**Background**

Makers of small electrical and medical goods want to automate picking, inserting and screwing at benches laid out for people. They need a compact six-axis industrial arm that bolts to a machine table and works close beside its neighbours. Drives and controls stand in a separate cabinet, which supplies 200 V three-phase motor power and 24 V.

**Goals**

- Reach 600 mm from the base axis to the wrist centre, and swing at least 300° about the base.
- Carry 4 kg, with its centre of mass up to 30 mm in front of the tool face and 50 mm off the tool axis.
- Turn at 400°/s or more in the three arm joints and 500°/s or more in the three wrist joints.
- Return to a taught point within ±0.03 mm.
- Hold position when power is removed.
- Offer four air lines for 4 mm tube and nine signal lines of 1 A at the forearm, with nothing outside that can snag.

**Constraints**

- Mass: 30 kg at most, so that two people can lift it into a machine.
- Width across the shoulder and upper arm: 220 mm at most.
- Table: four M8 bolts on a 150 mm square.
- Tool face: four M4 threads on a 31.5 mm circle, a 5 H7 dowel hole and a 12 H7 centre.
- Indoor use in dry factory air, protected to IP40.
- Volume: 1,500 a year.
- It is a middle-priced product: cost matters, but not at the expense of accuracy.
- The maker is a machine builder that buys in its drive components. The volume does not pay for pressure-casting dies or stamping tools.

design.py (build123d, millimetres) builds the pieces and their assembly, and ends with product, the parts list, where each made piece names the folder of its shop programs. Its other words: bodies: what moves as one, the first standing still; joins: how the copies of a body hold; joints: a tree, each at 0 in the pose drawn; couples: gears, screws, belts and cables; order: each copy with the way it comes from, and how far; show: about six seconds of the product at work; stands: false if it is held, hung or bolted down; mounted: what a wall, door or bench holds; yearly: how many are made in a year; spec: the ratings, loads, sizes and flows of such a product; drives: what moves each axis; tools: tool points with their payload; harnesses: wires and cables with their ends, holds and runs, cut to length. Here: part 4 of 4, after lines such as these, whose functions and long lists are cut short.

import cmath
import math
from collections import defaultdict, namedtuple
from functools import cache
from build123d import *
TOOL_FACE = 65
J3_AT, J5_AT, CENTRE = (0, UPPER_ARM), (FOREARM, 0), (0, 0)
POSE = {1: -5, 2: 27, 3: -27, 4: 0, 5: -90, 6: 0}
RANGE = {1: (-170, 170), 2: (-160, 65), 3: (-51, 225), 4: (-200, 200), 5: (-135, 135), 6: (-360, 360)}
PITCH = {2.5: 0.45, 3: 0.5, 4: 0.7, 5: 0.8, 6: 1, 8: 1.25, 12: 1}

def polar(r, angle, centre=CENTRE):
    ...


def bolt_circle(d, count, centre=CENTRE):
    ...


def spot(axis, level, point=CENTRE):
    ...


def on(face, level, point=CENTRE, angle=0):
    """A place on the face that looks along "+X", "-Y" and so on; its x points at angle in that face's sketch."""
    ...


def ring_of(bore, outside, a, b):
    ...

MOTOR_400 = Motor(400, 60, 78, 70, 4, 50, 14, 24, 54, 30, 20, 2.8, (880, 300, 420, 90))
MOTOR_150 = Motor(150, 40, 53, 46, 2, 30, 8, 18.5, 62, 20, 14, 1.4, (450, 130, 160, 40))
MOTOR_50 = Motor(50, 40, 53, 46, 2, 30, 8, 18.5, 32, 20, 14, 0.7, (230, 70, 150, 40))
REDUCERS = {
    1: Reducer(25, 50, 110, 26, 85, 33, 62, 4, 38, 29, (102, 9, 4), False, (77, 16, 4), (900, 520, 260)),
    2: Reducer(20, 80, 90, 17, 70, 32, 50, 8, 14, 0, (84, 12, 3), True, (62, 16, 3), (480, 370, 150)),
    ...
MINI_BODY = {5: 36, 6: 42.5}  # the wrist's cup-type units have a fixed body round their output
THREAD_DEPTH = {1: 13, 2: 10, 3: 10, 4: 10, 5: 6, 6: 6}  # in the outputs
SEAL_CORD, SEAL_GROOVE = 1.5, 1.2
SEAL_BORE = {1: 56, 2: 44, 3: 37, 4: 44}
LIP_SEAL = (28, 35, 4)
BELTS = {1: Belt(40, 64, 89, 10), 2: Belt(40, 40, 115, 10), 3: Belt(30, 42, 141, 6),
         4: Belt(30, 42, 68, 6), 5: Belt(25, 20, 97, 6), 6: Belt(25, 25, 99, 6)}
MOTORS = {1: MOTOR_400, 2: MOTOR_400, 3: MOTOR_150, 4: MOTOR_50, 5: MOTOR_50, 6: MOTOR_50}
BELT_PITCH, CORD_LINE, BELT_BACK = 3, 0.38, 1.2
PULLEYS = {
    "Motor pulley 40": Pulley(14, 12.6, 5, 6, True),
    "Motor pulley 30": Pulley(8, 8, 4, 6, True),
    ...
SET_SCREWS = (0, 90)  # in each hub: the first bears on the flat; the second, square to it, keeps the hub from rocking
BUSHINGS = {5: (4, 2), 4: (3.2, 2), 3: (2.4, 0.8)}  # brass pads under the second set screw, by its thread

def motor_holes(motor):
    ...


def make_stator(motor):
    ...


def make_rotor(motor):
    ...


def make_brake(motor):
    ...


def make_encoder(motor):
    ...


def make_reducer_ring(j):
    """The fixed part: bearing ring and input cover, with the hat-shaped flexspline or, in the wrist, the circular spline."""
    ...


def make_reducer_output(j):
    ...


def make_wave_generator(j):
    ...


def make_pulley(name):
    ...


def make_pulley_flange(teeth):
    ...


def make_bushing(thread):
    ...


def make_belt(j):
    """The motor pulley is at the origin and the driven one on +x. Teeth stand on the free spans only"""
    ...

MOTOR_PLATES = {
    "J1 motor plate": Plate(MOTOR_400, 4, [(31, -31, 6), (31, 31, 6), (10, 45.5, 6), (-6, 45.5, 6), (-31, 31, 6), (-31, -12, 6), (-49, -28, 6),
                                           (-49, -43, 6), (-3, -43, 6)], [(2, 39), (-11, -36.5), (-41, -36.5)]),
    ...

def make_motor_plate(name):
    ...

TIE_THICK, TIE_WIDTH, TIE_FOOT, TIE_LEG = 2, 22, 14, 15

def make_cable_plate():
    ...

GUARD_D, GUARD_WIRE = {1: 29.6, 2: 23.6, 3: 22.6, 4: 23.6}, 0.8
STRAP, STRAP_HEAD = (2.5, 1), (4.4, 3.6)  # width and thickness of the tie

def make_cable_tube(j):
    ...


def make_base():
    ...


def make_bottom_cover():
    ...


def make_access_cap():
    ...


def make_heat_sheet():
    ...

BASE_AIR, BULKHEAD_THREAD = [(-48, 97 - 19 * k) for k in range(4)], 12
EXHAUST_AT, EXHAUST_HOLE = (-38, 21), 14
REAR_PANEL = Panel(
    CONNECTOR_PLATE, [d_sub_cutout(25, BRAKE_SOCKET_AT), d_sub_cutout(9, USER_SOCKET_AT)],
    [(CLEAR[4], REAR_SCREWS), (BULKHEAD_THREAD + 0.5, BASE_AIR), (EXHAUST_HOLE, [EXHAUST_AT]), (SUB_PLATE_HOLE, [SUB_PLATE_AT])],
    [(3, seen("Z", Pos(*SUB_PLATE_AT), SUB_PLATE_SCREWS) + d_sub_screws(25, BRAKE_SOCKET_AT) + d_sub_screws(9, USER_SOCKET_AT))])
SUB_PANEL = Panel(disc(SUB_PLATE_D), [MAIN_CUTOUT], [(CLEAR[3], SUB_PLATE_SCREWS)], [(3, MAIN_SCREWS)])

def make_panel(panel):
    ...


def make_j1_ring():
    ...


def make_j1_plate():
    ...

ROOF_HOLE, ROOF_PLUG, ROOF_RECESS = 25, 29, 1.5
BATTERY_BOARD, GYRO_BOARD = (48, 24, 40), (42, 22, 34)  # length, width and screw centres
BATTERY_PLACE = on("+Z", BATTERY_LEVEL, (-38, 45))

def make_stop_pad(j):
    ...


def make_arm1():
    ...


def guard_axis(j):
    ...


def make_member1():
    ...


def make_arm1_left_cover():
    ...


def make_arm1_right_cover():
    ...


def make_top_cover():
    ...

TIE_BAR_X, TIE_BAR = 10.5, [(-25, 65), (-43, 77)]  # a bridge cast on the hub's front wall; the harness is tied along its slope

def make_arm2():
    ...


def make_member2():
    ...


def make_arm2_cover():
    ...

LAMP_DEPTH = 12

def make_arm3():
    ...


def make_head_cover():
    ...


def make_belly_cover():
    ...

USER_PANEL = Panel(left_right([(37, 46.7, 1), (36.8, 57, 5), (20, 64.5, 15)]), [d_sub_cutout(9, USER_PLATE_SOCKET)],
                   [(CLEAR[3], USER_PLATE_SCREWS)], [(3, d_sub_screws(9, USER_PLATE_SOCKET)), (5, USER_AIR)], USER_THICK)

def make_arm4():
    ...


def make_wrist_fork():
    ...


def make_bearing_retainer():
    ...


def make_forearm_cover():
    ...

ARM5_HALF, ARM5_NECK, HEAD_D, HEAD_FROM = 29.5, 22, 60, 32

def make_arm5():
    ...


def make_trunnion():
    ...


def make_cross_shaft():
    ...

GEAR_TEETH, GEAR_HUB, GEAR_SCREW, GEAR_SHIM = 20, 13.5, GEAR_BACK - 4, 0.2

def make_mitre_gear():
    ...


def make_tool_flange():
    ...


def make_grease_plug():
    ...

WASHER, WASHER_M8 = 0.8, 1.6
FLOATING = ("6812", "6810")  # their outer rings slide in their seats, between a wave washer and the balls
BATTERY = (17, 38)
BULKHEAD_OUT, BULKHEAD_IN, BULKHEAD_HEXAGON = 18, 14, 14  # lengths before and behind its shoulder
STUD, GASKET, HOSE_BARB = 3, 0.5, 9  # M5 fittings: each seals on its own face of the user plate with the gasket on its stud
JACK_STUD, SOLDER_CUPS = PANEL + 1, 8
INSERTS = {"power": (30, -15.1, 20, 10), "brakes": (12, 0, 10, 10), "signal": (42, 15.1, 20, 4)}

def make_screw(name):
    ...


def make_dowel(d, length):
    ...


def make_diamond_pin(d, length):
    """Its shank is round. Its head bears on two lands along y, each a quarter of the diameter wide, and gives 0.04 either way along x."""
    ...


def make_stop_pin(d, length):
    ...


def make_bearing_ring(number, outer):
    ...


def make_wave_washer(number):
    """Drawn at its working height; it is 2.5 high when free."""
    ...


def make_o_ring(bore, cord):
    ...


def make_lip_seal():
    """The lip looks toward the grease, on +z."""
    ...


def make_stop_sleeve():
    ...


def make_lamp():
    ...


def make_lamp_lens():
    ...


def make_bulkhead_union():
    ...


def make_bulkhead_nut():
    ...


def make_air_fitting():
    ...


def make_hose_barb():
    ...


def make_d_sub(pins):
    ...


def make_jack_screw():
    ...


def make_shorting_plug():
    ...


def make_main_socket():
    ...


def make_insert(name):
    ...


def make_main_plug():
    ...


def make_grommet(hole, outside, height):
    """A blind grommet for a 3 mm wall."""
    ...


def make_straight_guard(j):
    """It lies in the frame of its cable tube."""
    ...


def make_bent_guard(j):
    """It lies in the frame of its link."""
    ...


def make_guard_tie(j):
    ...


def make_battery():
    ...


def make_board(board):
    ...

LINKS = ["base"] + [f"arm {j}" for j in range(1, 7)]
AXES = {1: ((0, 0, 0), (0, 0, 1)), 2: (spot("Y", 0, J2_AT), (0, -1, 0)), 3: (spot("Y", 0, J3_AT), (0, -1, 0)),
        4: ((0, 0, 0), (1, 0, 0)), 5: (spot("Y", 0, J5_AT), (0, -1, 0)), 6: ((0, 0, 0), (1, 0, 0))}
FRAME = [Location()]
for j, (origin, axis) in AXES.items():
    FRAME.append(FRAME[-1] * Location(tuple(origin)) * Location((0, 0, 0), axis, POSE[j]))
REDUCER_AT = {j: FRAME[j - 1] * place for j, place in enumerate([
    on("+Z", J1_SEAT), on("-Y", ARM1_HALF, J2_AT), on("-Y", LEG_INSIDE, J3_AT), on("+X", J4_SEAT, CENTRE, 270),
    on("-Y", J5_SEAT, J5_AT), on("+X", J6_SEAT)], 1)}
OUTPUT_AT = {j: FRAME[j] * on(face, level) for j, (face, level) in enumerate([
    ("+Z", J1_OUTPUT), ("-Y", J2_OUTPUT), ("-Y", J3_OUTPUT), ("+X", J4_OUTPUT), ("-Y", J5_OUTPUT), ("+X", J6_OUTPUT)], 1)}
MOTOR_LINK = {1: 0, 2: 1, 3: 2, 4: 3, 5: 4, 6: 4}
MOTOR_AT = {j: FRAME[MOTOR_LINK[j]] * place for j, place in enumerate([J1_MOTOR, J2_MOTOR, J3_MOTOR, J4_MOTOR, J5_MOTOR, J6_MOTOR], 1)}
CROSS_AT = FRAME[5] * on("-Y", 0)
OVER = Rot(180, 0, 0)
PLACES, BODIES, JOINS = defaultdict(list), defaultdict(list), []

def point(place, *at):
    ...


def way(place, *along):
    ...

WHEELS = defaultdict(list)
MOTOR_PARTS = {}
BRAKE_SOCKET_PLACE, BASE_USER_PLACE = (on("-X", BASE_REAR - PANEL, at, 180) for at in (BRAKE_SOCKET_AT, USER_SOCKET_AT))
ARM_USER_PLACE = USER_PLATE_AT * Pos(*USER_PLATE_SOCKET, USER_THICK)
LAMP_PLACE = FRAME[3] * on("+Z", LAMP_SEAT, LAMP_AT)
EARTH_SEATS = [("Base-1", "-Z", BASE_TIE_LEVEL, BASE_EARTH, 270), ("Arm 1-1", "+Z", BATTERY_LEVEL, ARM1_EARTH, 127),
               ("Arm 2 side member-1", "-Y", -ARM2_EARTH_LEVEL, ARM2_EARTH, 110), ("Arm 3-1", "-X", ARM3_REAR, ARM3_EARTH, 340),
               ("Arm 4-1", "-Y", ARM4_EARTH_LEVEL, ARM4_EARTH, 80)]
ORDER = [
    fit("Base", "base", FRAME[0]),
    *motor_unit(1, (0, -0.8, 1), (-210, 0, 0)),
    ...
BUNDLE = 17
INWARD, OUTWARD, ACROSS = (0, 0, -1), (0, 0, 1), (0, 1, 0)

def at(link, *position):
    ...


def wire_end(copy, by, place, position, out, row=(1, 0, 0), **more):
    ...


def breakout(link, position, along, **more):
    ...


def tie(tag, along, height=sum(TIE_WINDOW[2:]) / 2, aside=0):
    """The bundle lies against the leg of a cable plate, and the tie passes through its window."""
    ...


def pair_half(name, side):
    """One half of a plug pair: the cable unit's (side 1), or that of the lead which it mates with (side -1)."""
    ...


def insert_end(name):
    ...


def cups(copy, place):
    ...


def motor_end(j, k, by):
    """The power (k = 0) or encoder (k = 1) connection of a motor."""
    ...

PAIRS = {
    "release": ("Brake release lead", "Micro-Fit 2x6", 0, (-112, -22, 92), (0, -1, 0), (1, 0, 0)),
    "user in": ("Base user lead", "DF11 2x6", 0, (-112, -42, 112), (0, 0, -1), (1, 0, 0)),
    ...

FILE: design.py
ENDS = {
    "power": insert_end("power"),
    "signal": insert_end("signal"),
    **{name: pair_half(name, 1) for name in PAIRS},
    **{f"air in {k}": wire_end(f"Base air fitting-{k}", "fitting", place, (0, 0, -BULKHEAD_IN), INWARD) for k, place in enumerate(PLACES["Base air fitting"], 1)},
    **{f"air out {k}": wire_end(f"Hose barb-{k}", "fitting", place, (0, 0, HOSE_BARB), OUTWARD) for k, place in enumerate(PLACES["Hose barb"], 1)},
    **{f"motor {j}": motor_end(j, 0, "Micro-Fit 2x3") for j in MOTORS if j != 3},
    **{f"encoder {j}": motor_end(j, 1, "JST GH 7") for j in MOTORS if j != 3},
    **{f"earth {link}": wire_end(copy, "ring M4", FRAME[link] * on(face, level, where, angle), (0, 0, 0), (1, 0, 0), OUTWARD)
       for link, (copy, face, level, where, angle) in enumerate(EARTH_SEATS)},
    "lamp": wire_end("Lamp-1", "JST PH 2", LAMP_PLACE, (0, 0, -LAMP_DEPTH), INWARD),
    "backup": {"board": "Battery board-1", "ref": "J3"},
    "gyro 1": {"board": "Gyro board-1", "ref": "J1"},
    "gyro 2": {"board": "Gyro board-2", "ref": "J1"},
}
HOLDS = {
    "base": tie("base", ACROSS, TIE_LEG),
    "arm 1": tie("arm 1", ACROSS, TIE_LEG),
    "shoulder": breakout(1, (-54, -40, 248), ACROSS),
    "arm 2": breakout(2, spot("X", TIE_BAR_X - 3 - BUNDLE / 2, [(a + b) / 2 for a, b in zip(*TIE_BAR)]), spot("X", 0, [b - a for a, b in zip(*TIE_BAR)]), tie="Arm 2-1"),
    "arm 3": tie("arm 3", INWARD),
    "arm 4": tie("arm 4", OUTWARD, aside=1.5),
}


def branches(hold, lengths, *points):
    return [[hold, length, *points, end] for end, length in lengths.items()]


def guarded(j):
    return [at(j - 1, *guard_axis(j) @ share) for share in (0.4, 0.6, 0.8, 1)]


# Through the joints, wires, cables and hoses lie loose and greased side by side, so that each finds its own helix.
RUNS = [
    ["base", 355, at(0, -45, -48, 36), at(0, -12, -42, 23), at(0, 6, -16, 36), at(0, 0, 0, 80), at(1, 0, 0, 192), "arm 1"],
    ["arm 1", 325, at(1, -6, -68, 240), at(1, 16, -81, 257), at(1, *guard_axis(2) @ 0), *guarded(2), at(2, 0, -8, 6), at(2, 0, 6, 32), at(2, 0, -10, 55), "arm 2"],
    ["arm 2", 290, at(2, 0, -62, 94), at(2, 0, -83, 130), at(2, 0, -84, 177), *guarded(3), at(3, -16, -28, 1), "arm 3"],
    ["arm 3", 372, at(3, -72, -35, -18), at(3, -68, -14, -44), at(3, -66, 22, -40), at(3, -66, 44, -8), at(3, -70, 32, 22), at(3, -62, 8, 18),
     at(3, -35, 0, 4), at(3, 0, 0, 0), "arm 4"],
    *branches("base", {"power": 150, "signal": 135, "release": 90, "user in": 90, "motor 1": 95, "encoder 1": 90, "earth 0": 70,
                       "air in 1": 135, "air in 2": 125, "air in 3": 120, "air in 4": 120}),
    *branches("arm 1", {"shoulder": 60}, at(1, -32, -51, 238)),
    *branches("shoulder", {"motor 2": 56, "encoder 2": 35, "backup": 58, "gyro 1": 66, "earth 1": 45}),
    *branches("arm 2", {"motor 3": 148, "encoder 3": 148}, at(2, -8, -62, 102), at(2, -8, -80, 125), at(2, -16, -84, 160)),
    *branches("arm 2", {"earth 2": 115}, at(2, 8, -62, 102), at(2, 12, -80, 130)),
    *branches("arm 3", {"motor 4": 50, "encoder 4": 90, "lamp": 75, "gyro 2": 85, "earth 3": 55}),
    *branches("arm 4", {"motor 5": 40, "encoder 5": 80, "motor 6": 35, "encoder 6": 80, "user out": 40, "earth 4": 50,
                        "air out 1": 100, "air out 2": 106, "air out 3": 106, "air out 4": 100}),
]

BRAKE_WIRES = (("+", 0, "AWG26 PTFE flex yellow"), ("-", 6, "AWG26 PTFE flex blue"))  # pole, its pins' offset, wire
USER_COLOURS = "white brown green yellow grey pink blue red black".split()
USER_CABLES = {10: (1, 2, 3), 11: (4, 5, 6), 12: (7, 8, 9)}  # the pin of each screen, and the lines inside it
WIRES = [*[["PE", f"power.{25 + link}", f"earth {link}.1", "AWG20 PTFE flex green-yellow"] for link in range(len(EARTH_SEATS))],
         ["LAMP+", "signal.41", "lamp.1", "AWG26 PTFE flex orange", 0.02], ["LAMP-", "signal.42", "lamp.2", "AWG26 PTFE flex black", 0.02]]
CABLES = [*[{"kind": "PU air hose", "d": 4, "from": f"air in {k}", "to": f"air out {k}"} for k in range(1, 5)],
          *[{"kind": "1x3x0.14 screened PTFE robot cable", "d": 2.8, "from": "user in", "to": "user out",
             "cores": [[f"USER{k}", str(k), str(k), USER_COLOURS[k - 1], 1] for k in lines] + [["USER SCREEN", str(drain), str(drain), "drain", 0]]}
            for drain, lines in USER_CABLES.items()]]


def motor_wires(j):
    """Net, wire and amps on pins 1 to 4 of a motor."""
    gauge = {400: "AWG22", 150: "AWG24", 50: "AWG26"}[MOTORS[j].watts] + " PTFE flex 600 V"
    return [(f"{phase}{j}", f"{gauge} {colour}", MOTORS[j].amps) for phase, colour in zip("UVW", ("red", "white", "black"))] + [("PE", f"{gauge} green-yellow", 0)]


def supply_wires(start, first, end):
    return [["+5V", f"{start}.{first}", f"{end}.1", "AWG26 PTFE flex red", 0.1], ["GND", f"{start}.{first + 1}", f"{end}.2", "AWG26 PTFE flex black", 0.1]]


def data_cable(pair, start, first, end):
    """RS-485 as a screened twisted pair, on the three pins after those of the supply."""
    cores = ((pair + "+", "white", 0.03), (pair + "-", "green", 0.03), ("SCREEN", "drain", 0))
    return {"kind": "1x2x0.14 screened PTFE twisted pair robot cable", "d": 2.8, "from": start, "to": end,
            "cores": [[net, str(first + k), str(1 + k), colour, amps] for k, (net, colour, amps) in enumerate(cores, 2)]}


def backup_wires(j, start, first, end):
    return [[f"BAT{j}", f"{start}.{first}", f"{end}.6", "AWG28 PTFE flex brown", 0.001], ["GND", f"{start}.{first + 1}", f"{end}.7", "AWG28 PTFE flex black", 0.001]]


for j in MOTORS:
    WIRES += [[net, f"power.{4 * j - 4 + k}", f"motor {j}.{k}", wire, amps] for k, (net, wire, amps) in enumerate(motor_wires(j), 1)]
    WIRES += [[f"BRAKE{j}{pole}", f"release.{j + offset}", f"motor {j}.{k}", wire, 0.3] for k, (pole, offset, wire) in enumerate(BRAKE_WIRES, 5)]
    WIRES += backup_wires(j, "backup", 2 * j - 1, f"encoder {j}") + supply_wires("signal", 5 * j - 4, f"encoder {j}")
    CABLES.append(data_cable(f"SD{j}", "signal", 5 * j - 4, f"encoder {j}"))
for k in (1, 2):
    WIRES += supply_wires("signal", 26 + 5 * k, f"gyro {k}")
    CABLES.append(data_cable("D", "signal", 26 + 5 * k, f"gyro {k}"))


def lead(pair, after, unit, *run, ends=None, runs=(), **conductors):
    """A short lead that is on its unit before that is fitted, and ends in one of the plug pairs."""
    return {"name": PAIRS[pair][0], "after": after, "ends": {"unit": unit, "plug": pair_half(pair, -1), **(ends or {})},
            "runs": [["unit", *run, "plug"], *runs], **conductors}


USER_WIRES = [[f"USER{k}", f"unit.{k}", f"plug.{k}", f"AWG26 PTFE flex {colour}", 1] for k, colour in enumerate(USER_COLOURS, 1)]
USER_WIRES += [["USER SCREEN", f"unit.{k}", f"plug.{k}", "AWG26 PTFE flex violet", 0] for k in USER_CABLES]
HARNESSES = [
    {"name": "Cable unit", "after": "J6 belt-1", "ends": ENDS, "holds": HOLDS, "runs": RUNS, "wires": WIRES, "cables": CABLES},
    {"name": "Battery lead", "after": "J6 belt-1",
     "ends": {"cell": wire_end("Battery unit-1", "lead", FRAME[1] * BATTERY_PLACE, (0, 0, BATTERY[1]), OUTWARD), "plug": {"board": "Battery board-1", "ref": "J1"}},
     "runs": [["cell", 70, "plug"]],
     "wires": [["CELL1", "cell.1", "plug.1", "AWG26 red", 0.001], ["GND", "cell.2", "plug.2", "AWG26 black", 0.001]]},
    lead("motor 3", "@J3 motor unit", motor_end(3, 0, "lead"), 135, at(2, -28, -20, 66), at(2, -12, -58, 88), at(2, -13, -80, 98),
         wires=[[net, f"unit.{k}", f"plug.{k}", wire, amps]
                for k, (net, wire, amps) in enumerate(motor_wires(3) + [(f"BRAKE3{pole}", wire, 0.3) for pole, _, wire in BRAKE_WIRES], 1)]),
    lead("encoder 3", "@J3 motor unit", motor_end(3, 1, "lead"), 135, at(2, -24, -32, 70), at(2, -12, -60, 81), at(2, -18, -83, 92),
         wires=supply_wires("unit", 1, "plug") + backup_wires(3, "unit", 6, "plug"), cables=[data_cable("SD3", "unit", 1, "plug")]),
    lead("user out", "User plate-1", cups("User socket-1", ARM_USER_PLACE), 125, at(4, 82, 12, 36), at(4, 94, 44, 6), wires=USER_WIRES),
    lead("user in", "Connector plate-1", cups("User socket-2", BASE_USER_PLACE), 60, wires=USER_WIRES),
    lead("release", "Connector plate-1", cups("Brake release socket-1", BRAKE_SOCKET_PLACE), 70, ends={"brakes": insert_end("brakes")}, runs=[["brakes", 85, "unit"]],
         wires=[wire for j in MOTORS for pole, offset, kind in BRAKE_WIRES for wire in (
             [f"BRAKE{j}{pole} IN", f"brakes.{j + offset}", f"unit.{j + offset}", kind, 0.3],
             [f"BRAKE{j}{pole}", f"unit.{j + offset + 13}", f"plug.{j + offset}", kind, 0.3])]),
]

# ---------------------------------------------------------------- Pieces, joints and the product

WHITE, WHITE_PLASTIC = "#e4e6e4 paint", "#e4e6e4 plastic"
STANDARDS = {"Cap screw": "ISO4762", "Plated cap screw": "ISO4762", "Button screw": "ISO7380", "Countersunk screw": "ISO10642", "Set screw": "ISO4026"}


def made(material, finish, *names):
    return {name: {"folder": name.lower().replace(" ", "_").replace("-", "_"), "material": material, "finish": finish} for name in names}


def bought(name, finish, grams, **more):
    return {"bought": name, "finish": finish, "grams": grams, **more}


def threads(d, points, a, b, male=False):
    return [{"male": male, "d": d, "pitch": PITCH[d], "from": [*p, a], "to": [*p, b]} for p in points]


PIECES = {
    # The foundry delivers the castings in temper T6, as the stock line of each machining program asks.
    **made("aluminium A356", WHITE, "Base", "Arm 1", "Arm 1 side member", "Arm 2", "Arm 2 side member", "Arm 3", "Arm 4", "Wrist fork"),
    **made("ABS", WHITE_PLASTIC, "Arm 1 top cover", "Arm 1 left cover", "Arm 1 right cover", "Arm 2 cover", "Arm 3 head cover", "Arm 3 belly cover", "Arm 4 cover"),
    **made("TPE", "#e6dfc8 plastic", "Access cap"),
    **made("aluminium 6061-T6", "aluminium", "Arm 5", "Grease plug", *PULLEYS),
    **made("aluminium 5052-H32", "aluminium", *[f"Pulley flange {teeth}" for teeth in (40, 30, 25)]),
    **made("steel C45", "nickel steel", "J1 ring", "J1 output plate", "Tool flange"),
    **made("steel C45", "steel", "Trunnion", "Cross shaft"),
    **made("steel DC01", "zinc steel", "Cable plate", "Connector plate", "Sub-plate", "User plate", "Bottom cover", "Bearing retainer"),
    **made("mild steel S235", "zinc steel", *MOTOR_PLATES),
    **made("acetal (POM)", "white plastic", "J1 cable tube", "J4 cable tube", "J2 stop pad", "J3 stop pad"),
    **made("brass C360", "brass", *[f"Brass bushing M{thread}" for thread in BUSHINGS]),
    **made("FR4", "green plastic", "Battery board", "Gyro board"),
    **{name: {"bought": f"{STANDARDS[name.rsplit(' ', 1)[0]]} {name.split()[-1]}", "finish": "blackened steel" if name[:3] in ("Cap", "Set") else "nickel steel"}
       for name in PLACES if " screw M" in name},
    **{name: {"bought": name.replace("Dowel", "ISO2338")} for name in PLACES if name.startswith("Dowel")},
    **{f"Diamond pin {d}x{length}": bought(f"hardened diamond-head dowel pin, shank ground oversize, {d} s6 x {length}", "steel", grams) for d, length, grams in ((5, 12, 1.6), (3, 10, 0.5))},
    **{f"O-ring {bore}": {"bought": f"ORING {bore}x{SEAL_CORD}", "material": "rubber NBR"} for bore in SEAL_BORE.values()},
    "O-ring 8": {"bought": "ORING 8.2x1", "material": "rubber NBR"},
    "Lip seal": bought("low-friction shaft seal G {}x{}x{}, single lip, springless".format(*LIP_SEAL), "green rubber", 3, material="rubber NBR"),
    "Washer M4": {"bought": "ISO7089 M4"},
    "Washer M8": {"bought": "ISO7089 M8"},
    "Gear shim": bought("shim ring 8 x 10 x 0.2", "steel", 0.05),
    "Mitre gear": bought("ground mitre gear, module 1, 20 teeth, bore 8 H7, hardened, one of a matched pair", "steel", 12, material="alloy steel 42CrMo4", threads=[
        {"male": False, "d": 3, "pitch": PITCH[3], "from": [*polar(8, angle), GEAR_SCREW], "to": [*polar(3.5, angle), GEAR_SCREW]} for angle in SET_SCREWS]),
    **{f"J{j} cable guard": bought(f"close-wound coil cable guard, wire {GUARD_WIRE}, outside {GUARD_D[j]}", "steel", grams, material="spring steel")
       for j, grams in {1: 20, 2: 26, 3: 26, 4: 11}.items()},
    **{f"J{j} guard tie": bought(f"heat-stabilised cable tie {STRAP[0]} x {length}", "black plastic", 0.3, material="PA6") for j, length in ((1, 140), (4, 100))},
    **{f"Bearing 688 {ring}": {"bought": "BEARING 688"} for ring in ("inner", "outer")},
    **{f"Bearing {number} {ring}": bought(f"sealed ball bearing {number}-2RS", "steel", grams * share)
       for number, grams in (("6812", 105), ("6810", 50), ("6707", 15)) for ring, share in (("inner", 0.4), ("outer", 0.6))},
    **{f"Wave washer {number}": bought(f"wave washer for bearing {number}", "blackened steel", 1.5, material="spring steel", flexible=True) for number in FLOATING},
    "Heat sheet": bought("self-adhesive thermal gap pad 36 x 32 x 4", "grey rubber", 10, material="rubber"),
    "Stop sleeve": bought("urethane sleeve 95 A, 14 x 10, for a 10 pin", "#b9892f rubber", 1, material="TPU"),
    **{f"Stop pin {d}x{length}": bought(f"hardened dowel pin, ground oversize, {d} s6 x {length}", "steel", grams) for d, length, grams in ((10, 24, 15), (10, 35, 21))},
    "Lamp": bought("LED panel lamp 24 V 0.3 W, orange, M12 x 1", "black plastic", 5, threads=threads(12, [CENTRE], 0, -LAMP_DEPTH, True)),
    "Lamp lens": bought("orange dome lens 14", "#e8641b plastic", 1),
    "Battery unit": bought("lithium battery unit 3.6 V 1.7 Ah, primary, in holder with lead", "#5a3f8f plastic", 16),
    "Base air fitting": bought("one-piece push-in bulkhead union for 4 mm tube, M12 x 1", "nickel brass", 18, threads=threads(BULKHEAD_THREAD, [CENTRE], 0, 3 - BULKHEAD_IN, True)),
    "Bulkhead nut": bought("lock nut M12 x 1 of the bulkhead union", "nickel brass", 2, threads=threads(BULKHEAD_THREAD, [CENTRE], 0, 4)),
    **{name: bought(f"{kind} M5 for 4 mm tube, with captive gasket", "nickel brass", grams, threads=threads(5, [CENTRE], 0, GASKET - STUD, True))
       for name, kind, grams in (("Forearm air fitting", "push-in fitting", 3), ("Hose barb", "barb fitting", 1.5))},
    "User socket": bought("D-sub 9 socket, solder cups", "nickel steel", 6),
    "Brake release socket": bought("D-sub 25 socket, solder cups", "nickel steel", 11),
    "Jack screw": bought("D-sub jack screw, M3 to 4-40", "nickel brass", 0.7, threads=threads(3, [CENTRE], 0, -JACK_STUD, True)),
    "Shorting plug": bought("D-sub 25 shorting plug in metal hood", "nickel steel", 45),
    **{name: bought("modular panel connector with crimp inserts: 30 and 12 ways 400 V 10 A, 42 ways 50 V 4 A", "black plastic", 20)
       for name in ("Main socket", *[f"Insert for {name}" for name in INSERTS])},
    "Main plug": bought("hooded plug of the controller's power and signal cables, two glands", "black plastic", 180),
    "Exhaust plug": bought("blind grommet for a 14 hole in a 3 panel", "black rubber", 2, material="rubber NBR"),
    "Roof plug": bought("blind grommet for a 25 hole in a 3 wall", "#e4e6e4 rubber", 4, material="rubber NBR"),
}
for motor in (MOTOR_400, MOTOR_150, MOTOR_50):
    unit = f"AC servo motor {motor.watts} W 200 V, 3000 rpm rated and 7000 at most, flange {motor.frame}, with 24 V brake, its diode and 17-bit absolute encoder"
    for part, finish, grams in zip(("Stator", "Rotor", "Brake", "Encoder"), ("black paint", "steel", "dark grey paint", "black plastic"), motor.grams):
        PIECES[f"{part} {motor.watts} W"] = bought(unit, finish, grams)
    PIECES[f"Stator {motor.watts} W"]["threads"] = threads(4, motor_holes(motor), 0, -9)
for j, size in REDUCERS.items():
    unit = f"strain wave reducer size {size.size}, {size.ratio}:1, {'hollow' if size.hollow else 'solid'} shaft, with crossed-roller bearing"
    if j == 4:
        unit += ", with seats and ground lands for two lip seals"
    if j == 5:
        unit += ", for 5.5 N m average"
    for part, finish, grams in zip(("reducer ring", "reducer output", "wave generator"), ("blackened steel", "steel", "steel"), size.grams):
        PIECES[f"J{j} {part}"] = bought(unit, finish, grams)
    PIECES[f"J{j} reducer output"]["threads"] = threads(size.driven[2], bolt_circle(*size.driven[:2]), size.length, size.length - THREAD_DEPTH[j])
    if size.tapped:
        PIECES[f"J{j} reducer ring"]["threads"] = threads(size.fixed[2], bolt_circle(*size.fixed[:2]), 0, size.thick)
    length, width = BELT_PITCH * BELTS[j].teeth, BELTS[j].width
    PIECES[f"J{j} belt"] = bought(f"timing belt {length}-3M-{width}", "black rubber", round(length * width / 400), material="rubber CR")

# Continuous and peak torque at the joint, and speed. Each torque is the lesser of the motor's through the gearing, at 70%,
# At J4 the drag of the lip seals comes off first: (0.159 x 42 / 30 - 2 x 0.012) x 51 x 0.7 = 7.1 N m.
RATINGS = {1: (72, 127, 450), 2: (61, 96, 450), 3: (23, 44, 514), 4: (7, 21, 555), 5: (5.5, 9.9, 555), 6: (3.7, 12, 720)}


def hinge(name, on_body, place):
    return {"name": name, "type": "hinge", "on": on_body, "moves": name, "at": point(place, 0, 0, 0), "axis": way(place, 0, 0, 1)}


# The ranges are the controller's; the padded stops of J1 to J3 touch half a degree beyond them.
JOINTS, COUPLES, DRIVES = [], [], []
for j, (_, axis) in AXES.items():
    name, (rated, peak, speed) = f"J{j}", RATINGS[j]
    JOINTS += [{"name": name, "type": "hinge", "on": LINKS[j - 1], "moves": LINKS[j], "at": point(OUTPUT_AT[j], 0, 0, 0),
                "axis": way(FRAME[j], *axis), "range": [end - POSE[j] for end in RANGE[j]]},
               hinge(f"{name} input", LINKS[j - 1], REDUCER_AT[j]),
               hinge(f"{name} motor", LINKS[MOTOR_LINK[j]], MOTOR_AT[j] * (OVER if j in (2, 3, 5) else Location()))]
    COUPLES.append({"follows": f"{name} input", "drive": name, "ratio": -REDUCERS[j].ratio if j in MINI_BODY else REDUCERS[j].ratio + 1,
                    "between": [f"{name} wave generator-1", f"{name} reducer output-1"], "unit": True})
    if j == 6:
        # The J6 motor also turns by as much as J5 does, which only "with" in its drive says
        JOINTS.append(hinge("J6 cross shaft", "arm 5", CROSS_AT * Pos(0, 0, ARM5_HALF)))
        COUPLES.append({"follows": "J6 cross shaft", "drive": "J6 input", "ratio": -1, "between": ["Mitre gear-2", "Mitre gear-1"]})
    COUPLES.append({"follows": f"{name} motor", "drive": "J6 cross shaft" if j == 6 else f"{name} input", "belt": f"{name} belt-1",
                    "between": sorted(WHEELS[j], key=lambda wheel: wheel not in BODIES[f"{name} motor"])})
    DRIVES.append({"joint": name, "by": MOTOR_PARTS[j][:2], "rated": rated, "peak": peak, "speed": speed, "brake": True, **({"with": "J5"} if j == 6 else {})})


def reach(turn, shoulder, elbow, seconds, roll=0, tilt=0, spin=0):
    return {"move": {"J1": turn, "J2": shoulder, "J3": elbow, "J4": roll, "J5": tilt - shoulder - elbow, "J6": spin}, "seconds": seconds}


def placed(name, piece):
    return [place * piece for place in PLACES[name]]


if __name__ == "__main__":
    assembly = Compound(children=[
        *placed("Base", make_base()),  # Base
        *placed("Stator 400 W", make_stator(MOTOR_400)),  # Stator 400 W
        *placed("Rotor 400 W", make_rotor(MOTOR_400)),  # Rotor 400 W
        *placed("Brake 400 W", make_brake(MOTOR_400)),  # Brake 400 W
        *placed("Encoder 400 W", make_encoder(MOTOR_400)),  # Encoder 400 W
        *placed("J1 motor plate", make_motor_plate("J1 motor plate")),  # J1 motor plate
        *placed("Motor pulley 40", make_pulley("Motor pulley 40")),  # Motor pulley 40
        *placed("Pulley flange 40", make_pulley_flange(40)),  # Pulley flange 40
        *placed("Brass bushing M5", make_bushing(5)),  # Brass bushing M5
        *placed("Brass bushing M4", make_bushing(4)),  # Brass bushing M4
        *placed("Brass bushing M3", make_bushing(3)),  # Brass bushing M3
        *placed("Heat sheet", make_heat_sheet()),  # Heat sheet
        *placed("Washer M4", ring_of(4.3, 9, 0, WASHER)),  # Washer M4
        *placed("Cable plate", make_cable_plate()),  # Cable plate
        *placed("J1 ring", make_j1_ring()),  # J1 ring
        *placed("J1 reducer ring", make_reducer_ring(1)),  # J1 reducer ring
        *placed("J1 wave generator", make_wave_generator(1)),  # J1 wave generator
        *placed("J1 reducer output", make_reducer_output(1)),  # J1 reducer output
        *placed("O-ring 56", make_o_ring(56, SEAL_CORD)),  # O-ring 56
        *placed("J1 output plate", make_j1_plate()),  # J1 output plate
        *placed("J1 pulley 64", make_pulley("J1 pulley 64")),  # J1 pulley 64
        *placed("J1 cable tube", make_cable_tube(1)),  # J1 cable tube
        *placed("Dowel 5x12", make_dowel(5, 12)),  # Dowel 5x12
        *placed("Diamond pin 5x12", make_diamond_pin(5, 12)),  # Diamond pin 5x12
        *placed("Dowel 3x16", make_dowel(3, 16)),  # Dowel 3x16
        *placed("Stop pin 10x24", make_stop_pin(10, 24)),  # Stop pin 10x24
        *placed("Stop pin 10x35", make_stop_pin(10, 35)),  # Stop pin 10x35
        *placed("Stop sleeve", make_stop_sleeve()),  # Stop sleeve
        *placed("Washer M8", ring_of(8.4, 16, 0, WASHER_M8)),  # Washer M8
        *placed("Roof plug", make_grommet(ROOF_HOLE, ROOF_PLUG, ROOF_RECESS)),  # Roof plug
        *placed("J1 cable guard", make_straight_guard(1)),  # J1 cable guard
        *placed("J1 guard tie", make_guard_tie(1)),  # J1 guard tie
        *placed("J2 cable guard", make_bent_guard(2)),  # J2 cable guard
        *placed("J3 cable guard", make_bent_guard(3)),  # J3 cable guard
        *placed("J4 cable guard", make_straight_guard(4)),  # J4 cable guard
        *placed("J4 guard tie", make_guard_tie(4)),  # J4 guard tie
        *placed("J1 belt", make_belt(1)),  # J1 belt
        *placed("Arm 1", make_arm1()),  # Arm 1
        *placed("Battery unit", make_battery()),  # Battery unit
        *placed("Battery board", make_board(BATTERY_BOARD)),  # Battery board
        *placed("Gyro board", make_board(GYRO_BOARD)),  # Gyro board
        *placed("Arm 2", make_arm2()),  # Arm 2
        *placed("J2 reducer ring", make_reducer_ring(2)),  # J2 reducer ring
        *placed("J2 wave generator", make_wave_generator(2)),  # J2 wave generator
        *placed("J2 reducer output", make_reducer_output(2)),  # J2 reducer output
        *placed("O-ring 44", make_o_ring(44, SEAL_CORD)),  # O-ring 44
        *placed("Wave washer 6812", make_wave_washer("6812")),  # Wave washer 6812
        *placed("Arm 1 side member", make_member1()),  # Arm 1 side member
        *placed("Bearing 6812 inner", make_bearing_ring("6812", outer=False)),  # Bearing 6812 inner
        *placed("Bearing 6812 outer", make_bearing_ring("6812", outer=True)),  # Bearing 6812 outer
        *placed("J2 stop pad", make_stop_pad(2)),  # J2 stop pad
        *placed("J2 pulley 40", make_pulley("J2 pulley 40")),  # J2 pulley 40
        *placed("J2 motor plate", make_motor_plate("J2 motor plate")),  # J2 motor plate
        *placed("J2 belt", make_belt(2)),  # J2 belt
        *placed("Arm 3", make_arm3()),  # Arm 3
        *placed("J3 reducer ring", make_reducer_ring(3)),  # J3 reducer ring
        *placed("J3 wave generator", make_wave_generator(3)),  # J3 wave generator
        *placed("J3 reducer output", make_reducer_output(3)),  # J3 reducer output
        *placed("O-ring 37", make_o_ring(37, SEAL_CORD)),  # O-ring 37
        *placed("J4 reducer ring", make_reducer_ring(4)),  # J4 reducer ring
        *placed("J4 wave generator", make_wave_generator(4)),  # J4 wave generator
        *placed("J4 reducer output", make_reducer_output(4)),  # J4 reducer output
        *placed("Lip seal", make_lip_seal()),  # Lip seal
        *placed("J4 pulley 42", make_pulley("J4 pulley 42")),  # J4 pulley 42

        *placed("Stator 50 W", make_stator(MOTOR_50)),  # Stator 50 W
        *placed("Rotor 50 W", make_rotor(MOTOR_50)),  # Rotor 50 W
        *placed("Brake 50 W", make_brake(MOTOR_50)),  # Brake 50 W
        *placed("Encoder 50 W", make_encoder(MOTOR_50)),  # Encoder 50 W
        *placed("J4 motor plate", make_motor_plate("J4 motor plate")),  # J4 motor plate
        *placed("Motor pulley 30", make_pulley("Motor pulley 30")),  # Motor pulley 30
        *placed("Pulley flange 30", make_pulley_flange(30)),  # Pulley flange 30
        *placed("J4 belt", make_belt(4)),  # J4 belt
        *placed("Arm 3 belly cover", make_belly_cover()),  # Arm 3 belly cover
        *placed("Wave washer 6810", make_wave_washer("6810")),  # Wave washer 6810
        *placed("Arm 2 side member", make_member2()),  # Arm 2 side member
        *placed("Bearing 6810 inner", make_bearing_ring("6810", outer=False)),  # Bearing 6810 inner
        *placed("Bearing 6810 outer", make_bearing_ring("6810", outer=True)),  # Bearing 6810 outer
        *placed("J3 stop pad", make_stop_pad(3)),  # J3 stop pad
        *placed("J3 pulley 42", make_pulley("J3 pulley 42")),  # J3 pulley 42
        *placed("Stator 150 W", make_stator(MOTOR_150)),  # Stator 150 W
        *placed("Rotor 150 W", make_rotor(MOTOR_150)),  # Rotor 150 W
        *placed("Brake 150 W", make_brake(MOTOR_150)),  # Brake 150 W
        *placed("Encoder 150 W", make_encoder(MOTOR_150)),  # Encoder 150 W
        *placed("J3 motor plate", make_motor_plate("J3 motor plate")),  # J3 motor plate
        *placed("J3 belt", make_belt(3)),  # J3 belt
        *placed("Lamp", make_lamp()),  # Lamp
        *placed("Lamp lens", make_lamp_lens()),  # Lamp lens
        *placed("Arm 4", make_arm4()),  # Arm 4
        *placed("J4 cable tube", make_cable_tube(4)),  # J4 cable tube
        *placed("User plate", make_panel(USER_PANEL)),  # User plate
        *placed("Hose barb", make_hose_barb()),  # Hose barb
        *placed("Forearm air fitting", make_air_fitting()),  # Forearm air fitting
        *placed("User socket", make_d_sub(9)),  # User socket
        *placed("Jack screw", make_jack_screw()),  # Jack screw
        *placed("Wrist motor plate", make_motor_plate("Wrist motor plate")),  # Wrist motor plate
        *placed("Wrist pulley 25", make_pulley("Wrist pulley 25")),  # Wrist pulley 25
        *placed("Pulley flange 25", make_pulley_flange(25)),  # Pulley flange 25
        *placed("Wrist fork", make_wrist_fork()),  # Wrist fork
        *placed("Arm 5", make_arm5()),  # Arm 5
        *placed("J5 reducer ring", make_reducer_ring(5)),  # J5 reducer ring
        *placed("J5 wave generator", make_wave_generator(5)),  # J5 wave generator
        *placed("J5 reducer output", make_reducer_output(5)),  # J5 reducer output
        *placed("J6 reducer ring", make_reducer_ring(6)),  # J6 reducer ring
        *placed("J6 wave generator", make_wave_generator(6)),  # J6 wave generator
        *placed("J6 reducer output", make_reducer_output(6)),  # J6 reducer output
        *placed("Mitre gear", make_mitre_gear()),  # Mitre gear
        *placed("Gear shim", ring_of(8.05, 10, 0, GEAR_SHIM)),  # Gear shim
        *placed("Tool flange", make_tool_flange()),  # Tool flange
        *placed("Trunnion", make_trunnion()),  # Trunnion
        *placed("Bearing 688 inner", make_bearing_ring("688", outer=False)),  # Bearing 688 inner
        *placed("Bearing 688 outer", make_bearing_ring("688", outer=True)),  # Bearing 688 outer
        *placed("Cross shaft", make_cross_shaft()),  # Cross shaft
        *placed("Bearing 6707 inner", make_bearing_ring("6707", outer=False)),  # Bearing 6707 inner
        *placed("Bearing 6707 outer", make_bearing_ring("6707", outer=True)),  # Bearing 6707 outer
        *placed("Bearing retainer", make_bearing_retainer()),  # Bearing retainer
        *placed("J5 pulley 20", make_pulley("J5 pulley 20")),  # J5 pulley 20
        *placed("J6 pulley 25", make_pulley("J6 pulley 25")),  # J6 pulley 25
        *placed("Grease plug", make_grease_plug()),  # Grease plug
        *placed("O-ring 8", make_o_ring(8.2, 1)),  # O-ring 8
        *placed("Dowel 3x10", make_dowel(3, 10)),  # Dowel 3x10
        *placed("Diamond pin 3x10", make_diamond_pin(3, 10)),  # Diamond pin 3x10
        *placed("J5 belt", make_belt(5)),  # J5 belt
        *placed("J6 belt", make_belt(6)),  # J6 belt
        *placed("Connector plate", make_panel(REAR_PANEL)),  # Connector plate
        *placed("Sub-plate", make_panel(SUB_PANEL)),  # Sub-plate
        *placed("Main socket", make_main_socket()),  # Main socket
        *placed("Insert for power", make_insert("power")),  # Insert for power
        *placed("Insert for brakes", make_insert("brakes")),  # Insert for brakes
        *placed("Insert for signal", make_insert("signal")),  # Insert for signal
        *placed("Brake release socket", make_d_sub(25)),  # Brake release socket
        *placed("Base air fitting", make_bulkhead_union()),  # Base air fitting
        *placed("Bulkhead nut", make_bulkhead_nut()),  # Bulkhead nut
        *placed("Exhaust plug", make_grommet(EXHAUST_HOLE, 20, 3)),  # Exhaust plug
        *placed("Bottom cover", make_bottom_cover()),  # Bottom cover
        *placed("Arm 1 top cover", make_top_cover()),  # Arm 1 top cover
        *placed("Arm 1 left cover", make_arm1_left_cover()),  # Arm 1 left cover
        *placed("Arm 1 right cover", make_arm1_right_cover()),  # Arm 1 right cover
        *placed("Arm 2 cover", make_arm2_cover()),  # Arm 2 cover
        *placed("Arm 4 cover", make_forearm_cover()),  # Arm 4 cover
        *placed("Arm 3 head cover", make_head_cover()),  # Arm 3 head cover
        *placed("Access cap", make_access_cap()),  # Access cap
        *placed("Shorting plug", make_shorting_plug()),  # Shorting plug
        *placed("Main plug", make_main_plug()),  # Main plug
        *placed("Cap screw M4x10", make_screw("Cap screw M4x10")),  # Cap screw M4x10
        *placed("Set screw M5x6", make_screw("Set screw M5x6")),  # Set screw M5x6
        *placed("Cap screw M4x14", make_screw("Cap screw M4x14")),  # Cap screw M4x14
        *placed("Button screw M4x8", make_screw("Button screw M4x8")),  # Button screw M4x8
        *placed("Cap screw M4x35", make_screw("Cap screw M4x35")),  # Cap screw M4x35
        *placed("Cap screw M4x25", make_screw("Cap screw M4x25")),  # Cap screw M4x25
        *placed("Button screw M3x12", make_screw("Button screw M3x12")),  # Button screw M3x12
        *placed("Cap screw M8x25", make_screw("Cap screw M8x25")),  # Cap screw M8x25
        *placed("Cap screw M8x20", make_screw("Cap screw M8x20")),  # Cap screw M8x20
        *placed("Button screw M3x6", make_screw("Button screw M3x6")),  # Button screw M3x6
        *placed("Cap screw M3x14", make_screw("Cap screw M3x14")),  # Cap screw M3x14
        *placed("Cap screw M3x16", make_screw("Cap screw M3x16")),  # Cap screw M3x16
        *placed("Cap screw M5x14", make_screw("Cap screw M5x14")),  # Cap screw M5x14
        *placed("Set screw M3x4", make_screw("Set screw M3x4")),  # Set screw M3x4
        *placed("Cap screw M3x20", make_screw("Cap screw M3x20")),  # Cap screw M3x20
        *placed("Cap screw M4x8", make_screw("Cap screw M4x8")),  # Cap screw M4x8
        *placed("Set screw M4x6", make_screw("Set screw M4x6")),  # Set screw M4x6
        *placed("Set screw M3x3", make_screw("Set screw M3x3")),  # Set screw M3x3
        *placed("Cap screw M5x20", make_screw("Cap screw M5x20")),  # Cap screw M5x20
        *placed("Button screw M4x6", make_screw("Button screw M4x6")),  # Button screw M4x6
        *placed("Cap screw M2.5x8", make_screw("Cap screw M2.5x8")),  # Cap screw M2.5x8
        *placed("Cap screw M3x8", make_screw("Cap screw M3x8")),  # Cap screw M3x8
        *placed("Cap screw M2.5x10", make_screw("Cap screw M2.5x10")),  # Cap screw M2.5x10
        *placed("Cap screw M2.5x16", make_screw("Cap screw M2.5x16")),  # Cap screw M2.5x16
        *placed("Cap screw M4x12", make_screw("Cap screw M4x12")),  # Cap screw M4x12
        *placed("Button screw M4x10", make_screw("Button screw M4x10")),  # Button screw M4x10
        *placed("Countersunk screw M3x8", make_screw("Countersunk screw M3x8")),  # Countersunk screw M3x8
        *placed("Button screw M3x8", make_screw("Button screw M3x8")),  # Button screw M3x8
        *placed("Plated cap screw M3x6", make_screw("Plated cap screw M3x6")),  # Plated cap screw M3x6
        *placed("Plated cap screw M4x8", make_screw("Plated cap screw M4x8")),  # Plated cap screw M4x8
        *placed("Plated cap screw M4x10", make_screw("Plated cap screw M4x10")),  # Plated cap screw M4x10
    ])

product = {
    "name": "Compact six-axis industrial arm",
    "yearly": 1500,
    "pieces": PIECES,
    "bodies": dict(BODIES),
    "joins": JOINS,
    "joints": JOINTS,
    "couples": COUPLES,
    "drives": DRIVES,
    "tools": [{"on": "Tool flange-1", "at": point(FRAME[6], TOOL_FACE, 0, 0), "payload_kg": 4}],
    "harnesses": HARNESSES,
    "order": ORDER,
    "show": [reach(-85, -55, 35, 1.0), reach(-85, -75, 38, 0.5), reach(-85, -55, 35, 0.4), reach(0, -27, 45, 1.0, 90, 70, 90),
             reach(90, -55, 35, 1.1, spin=-180), reach(90, -75, 38, 0.9, spin=180), reach(0, 0, 0, 1.1)],
    "stands": False,
    "mounted": ["Base-1"],
    "spec": {"grams": 27000, "ip": 40, "mates": [["Base-1", "holes 150"], ["Tool flange-1", "PCD 31.5"]]},
}
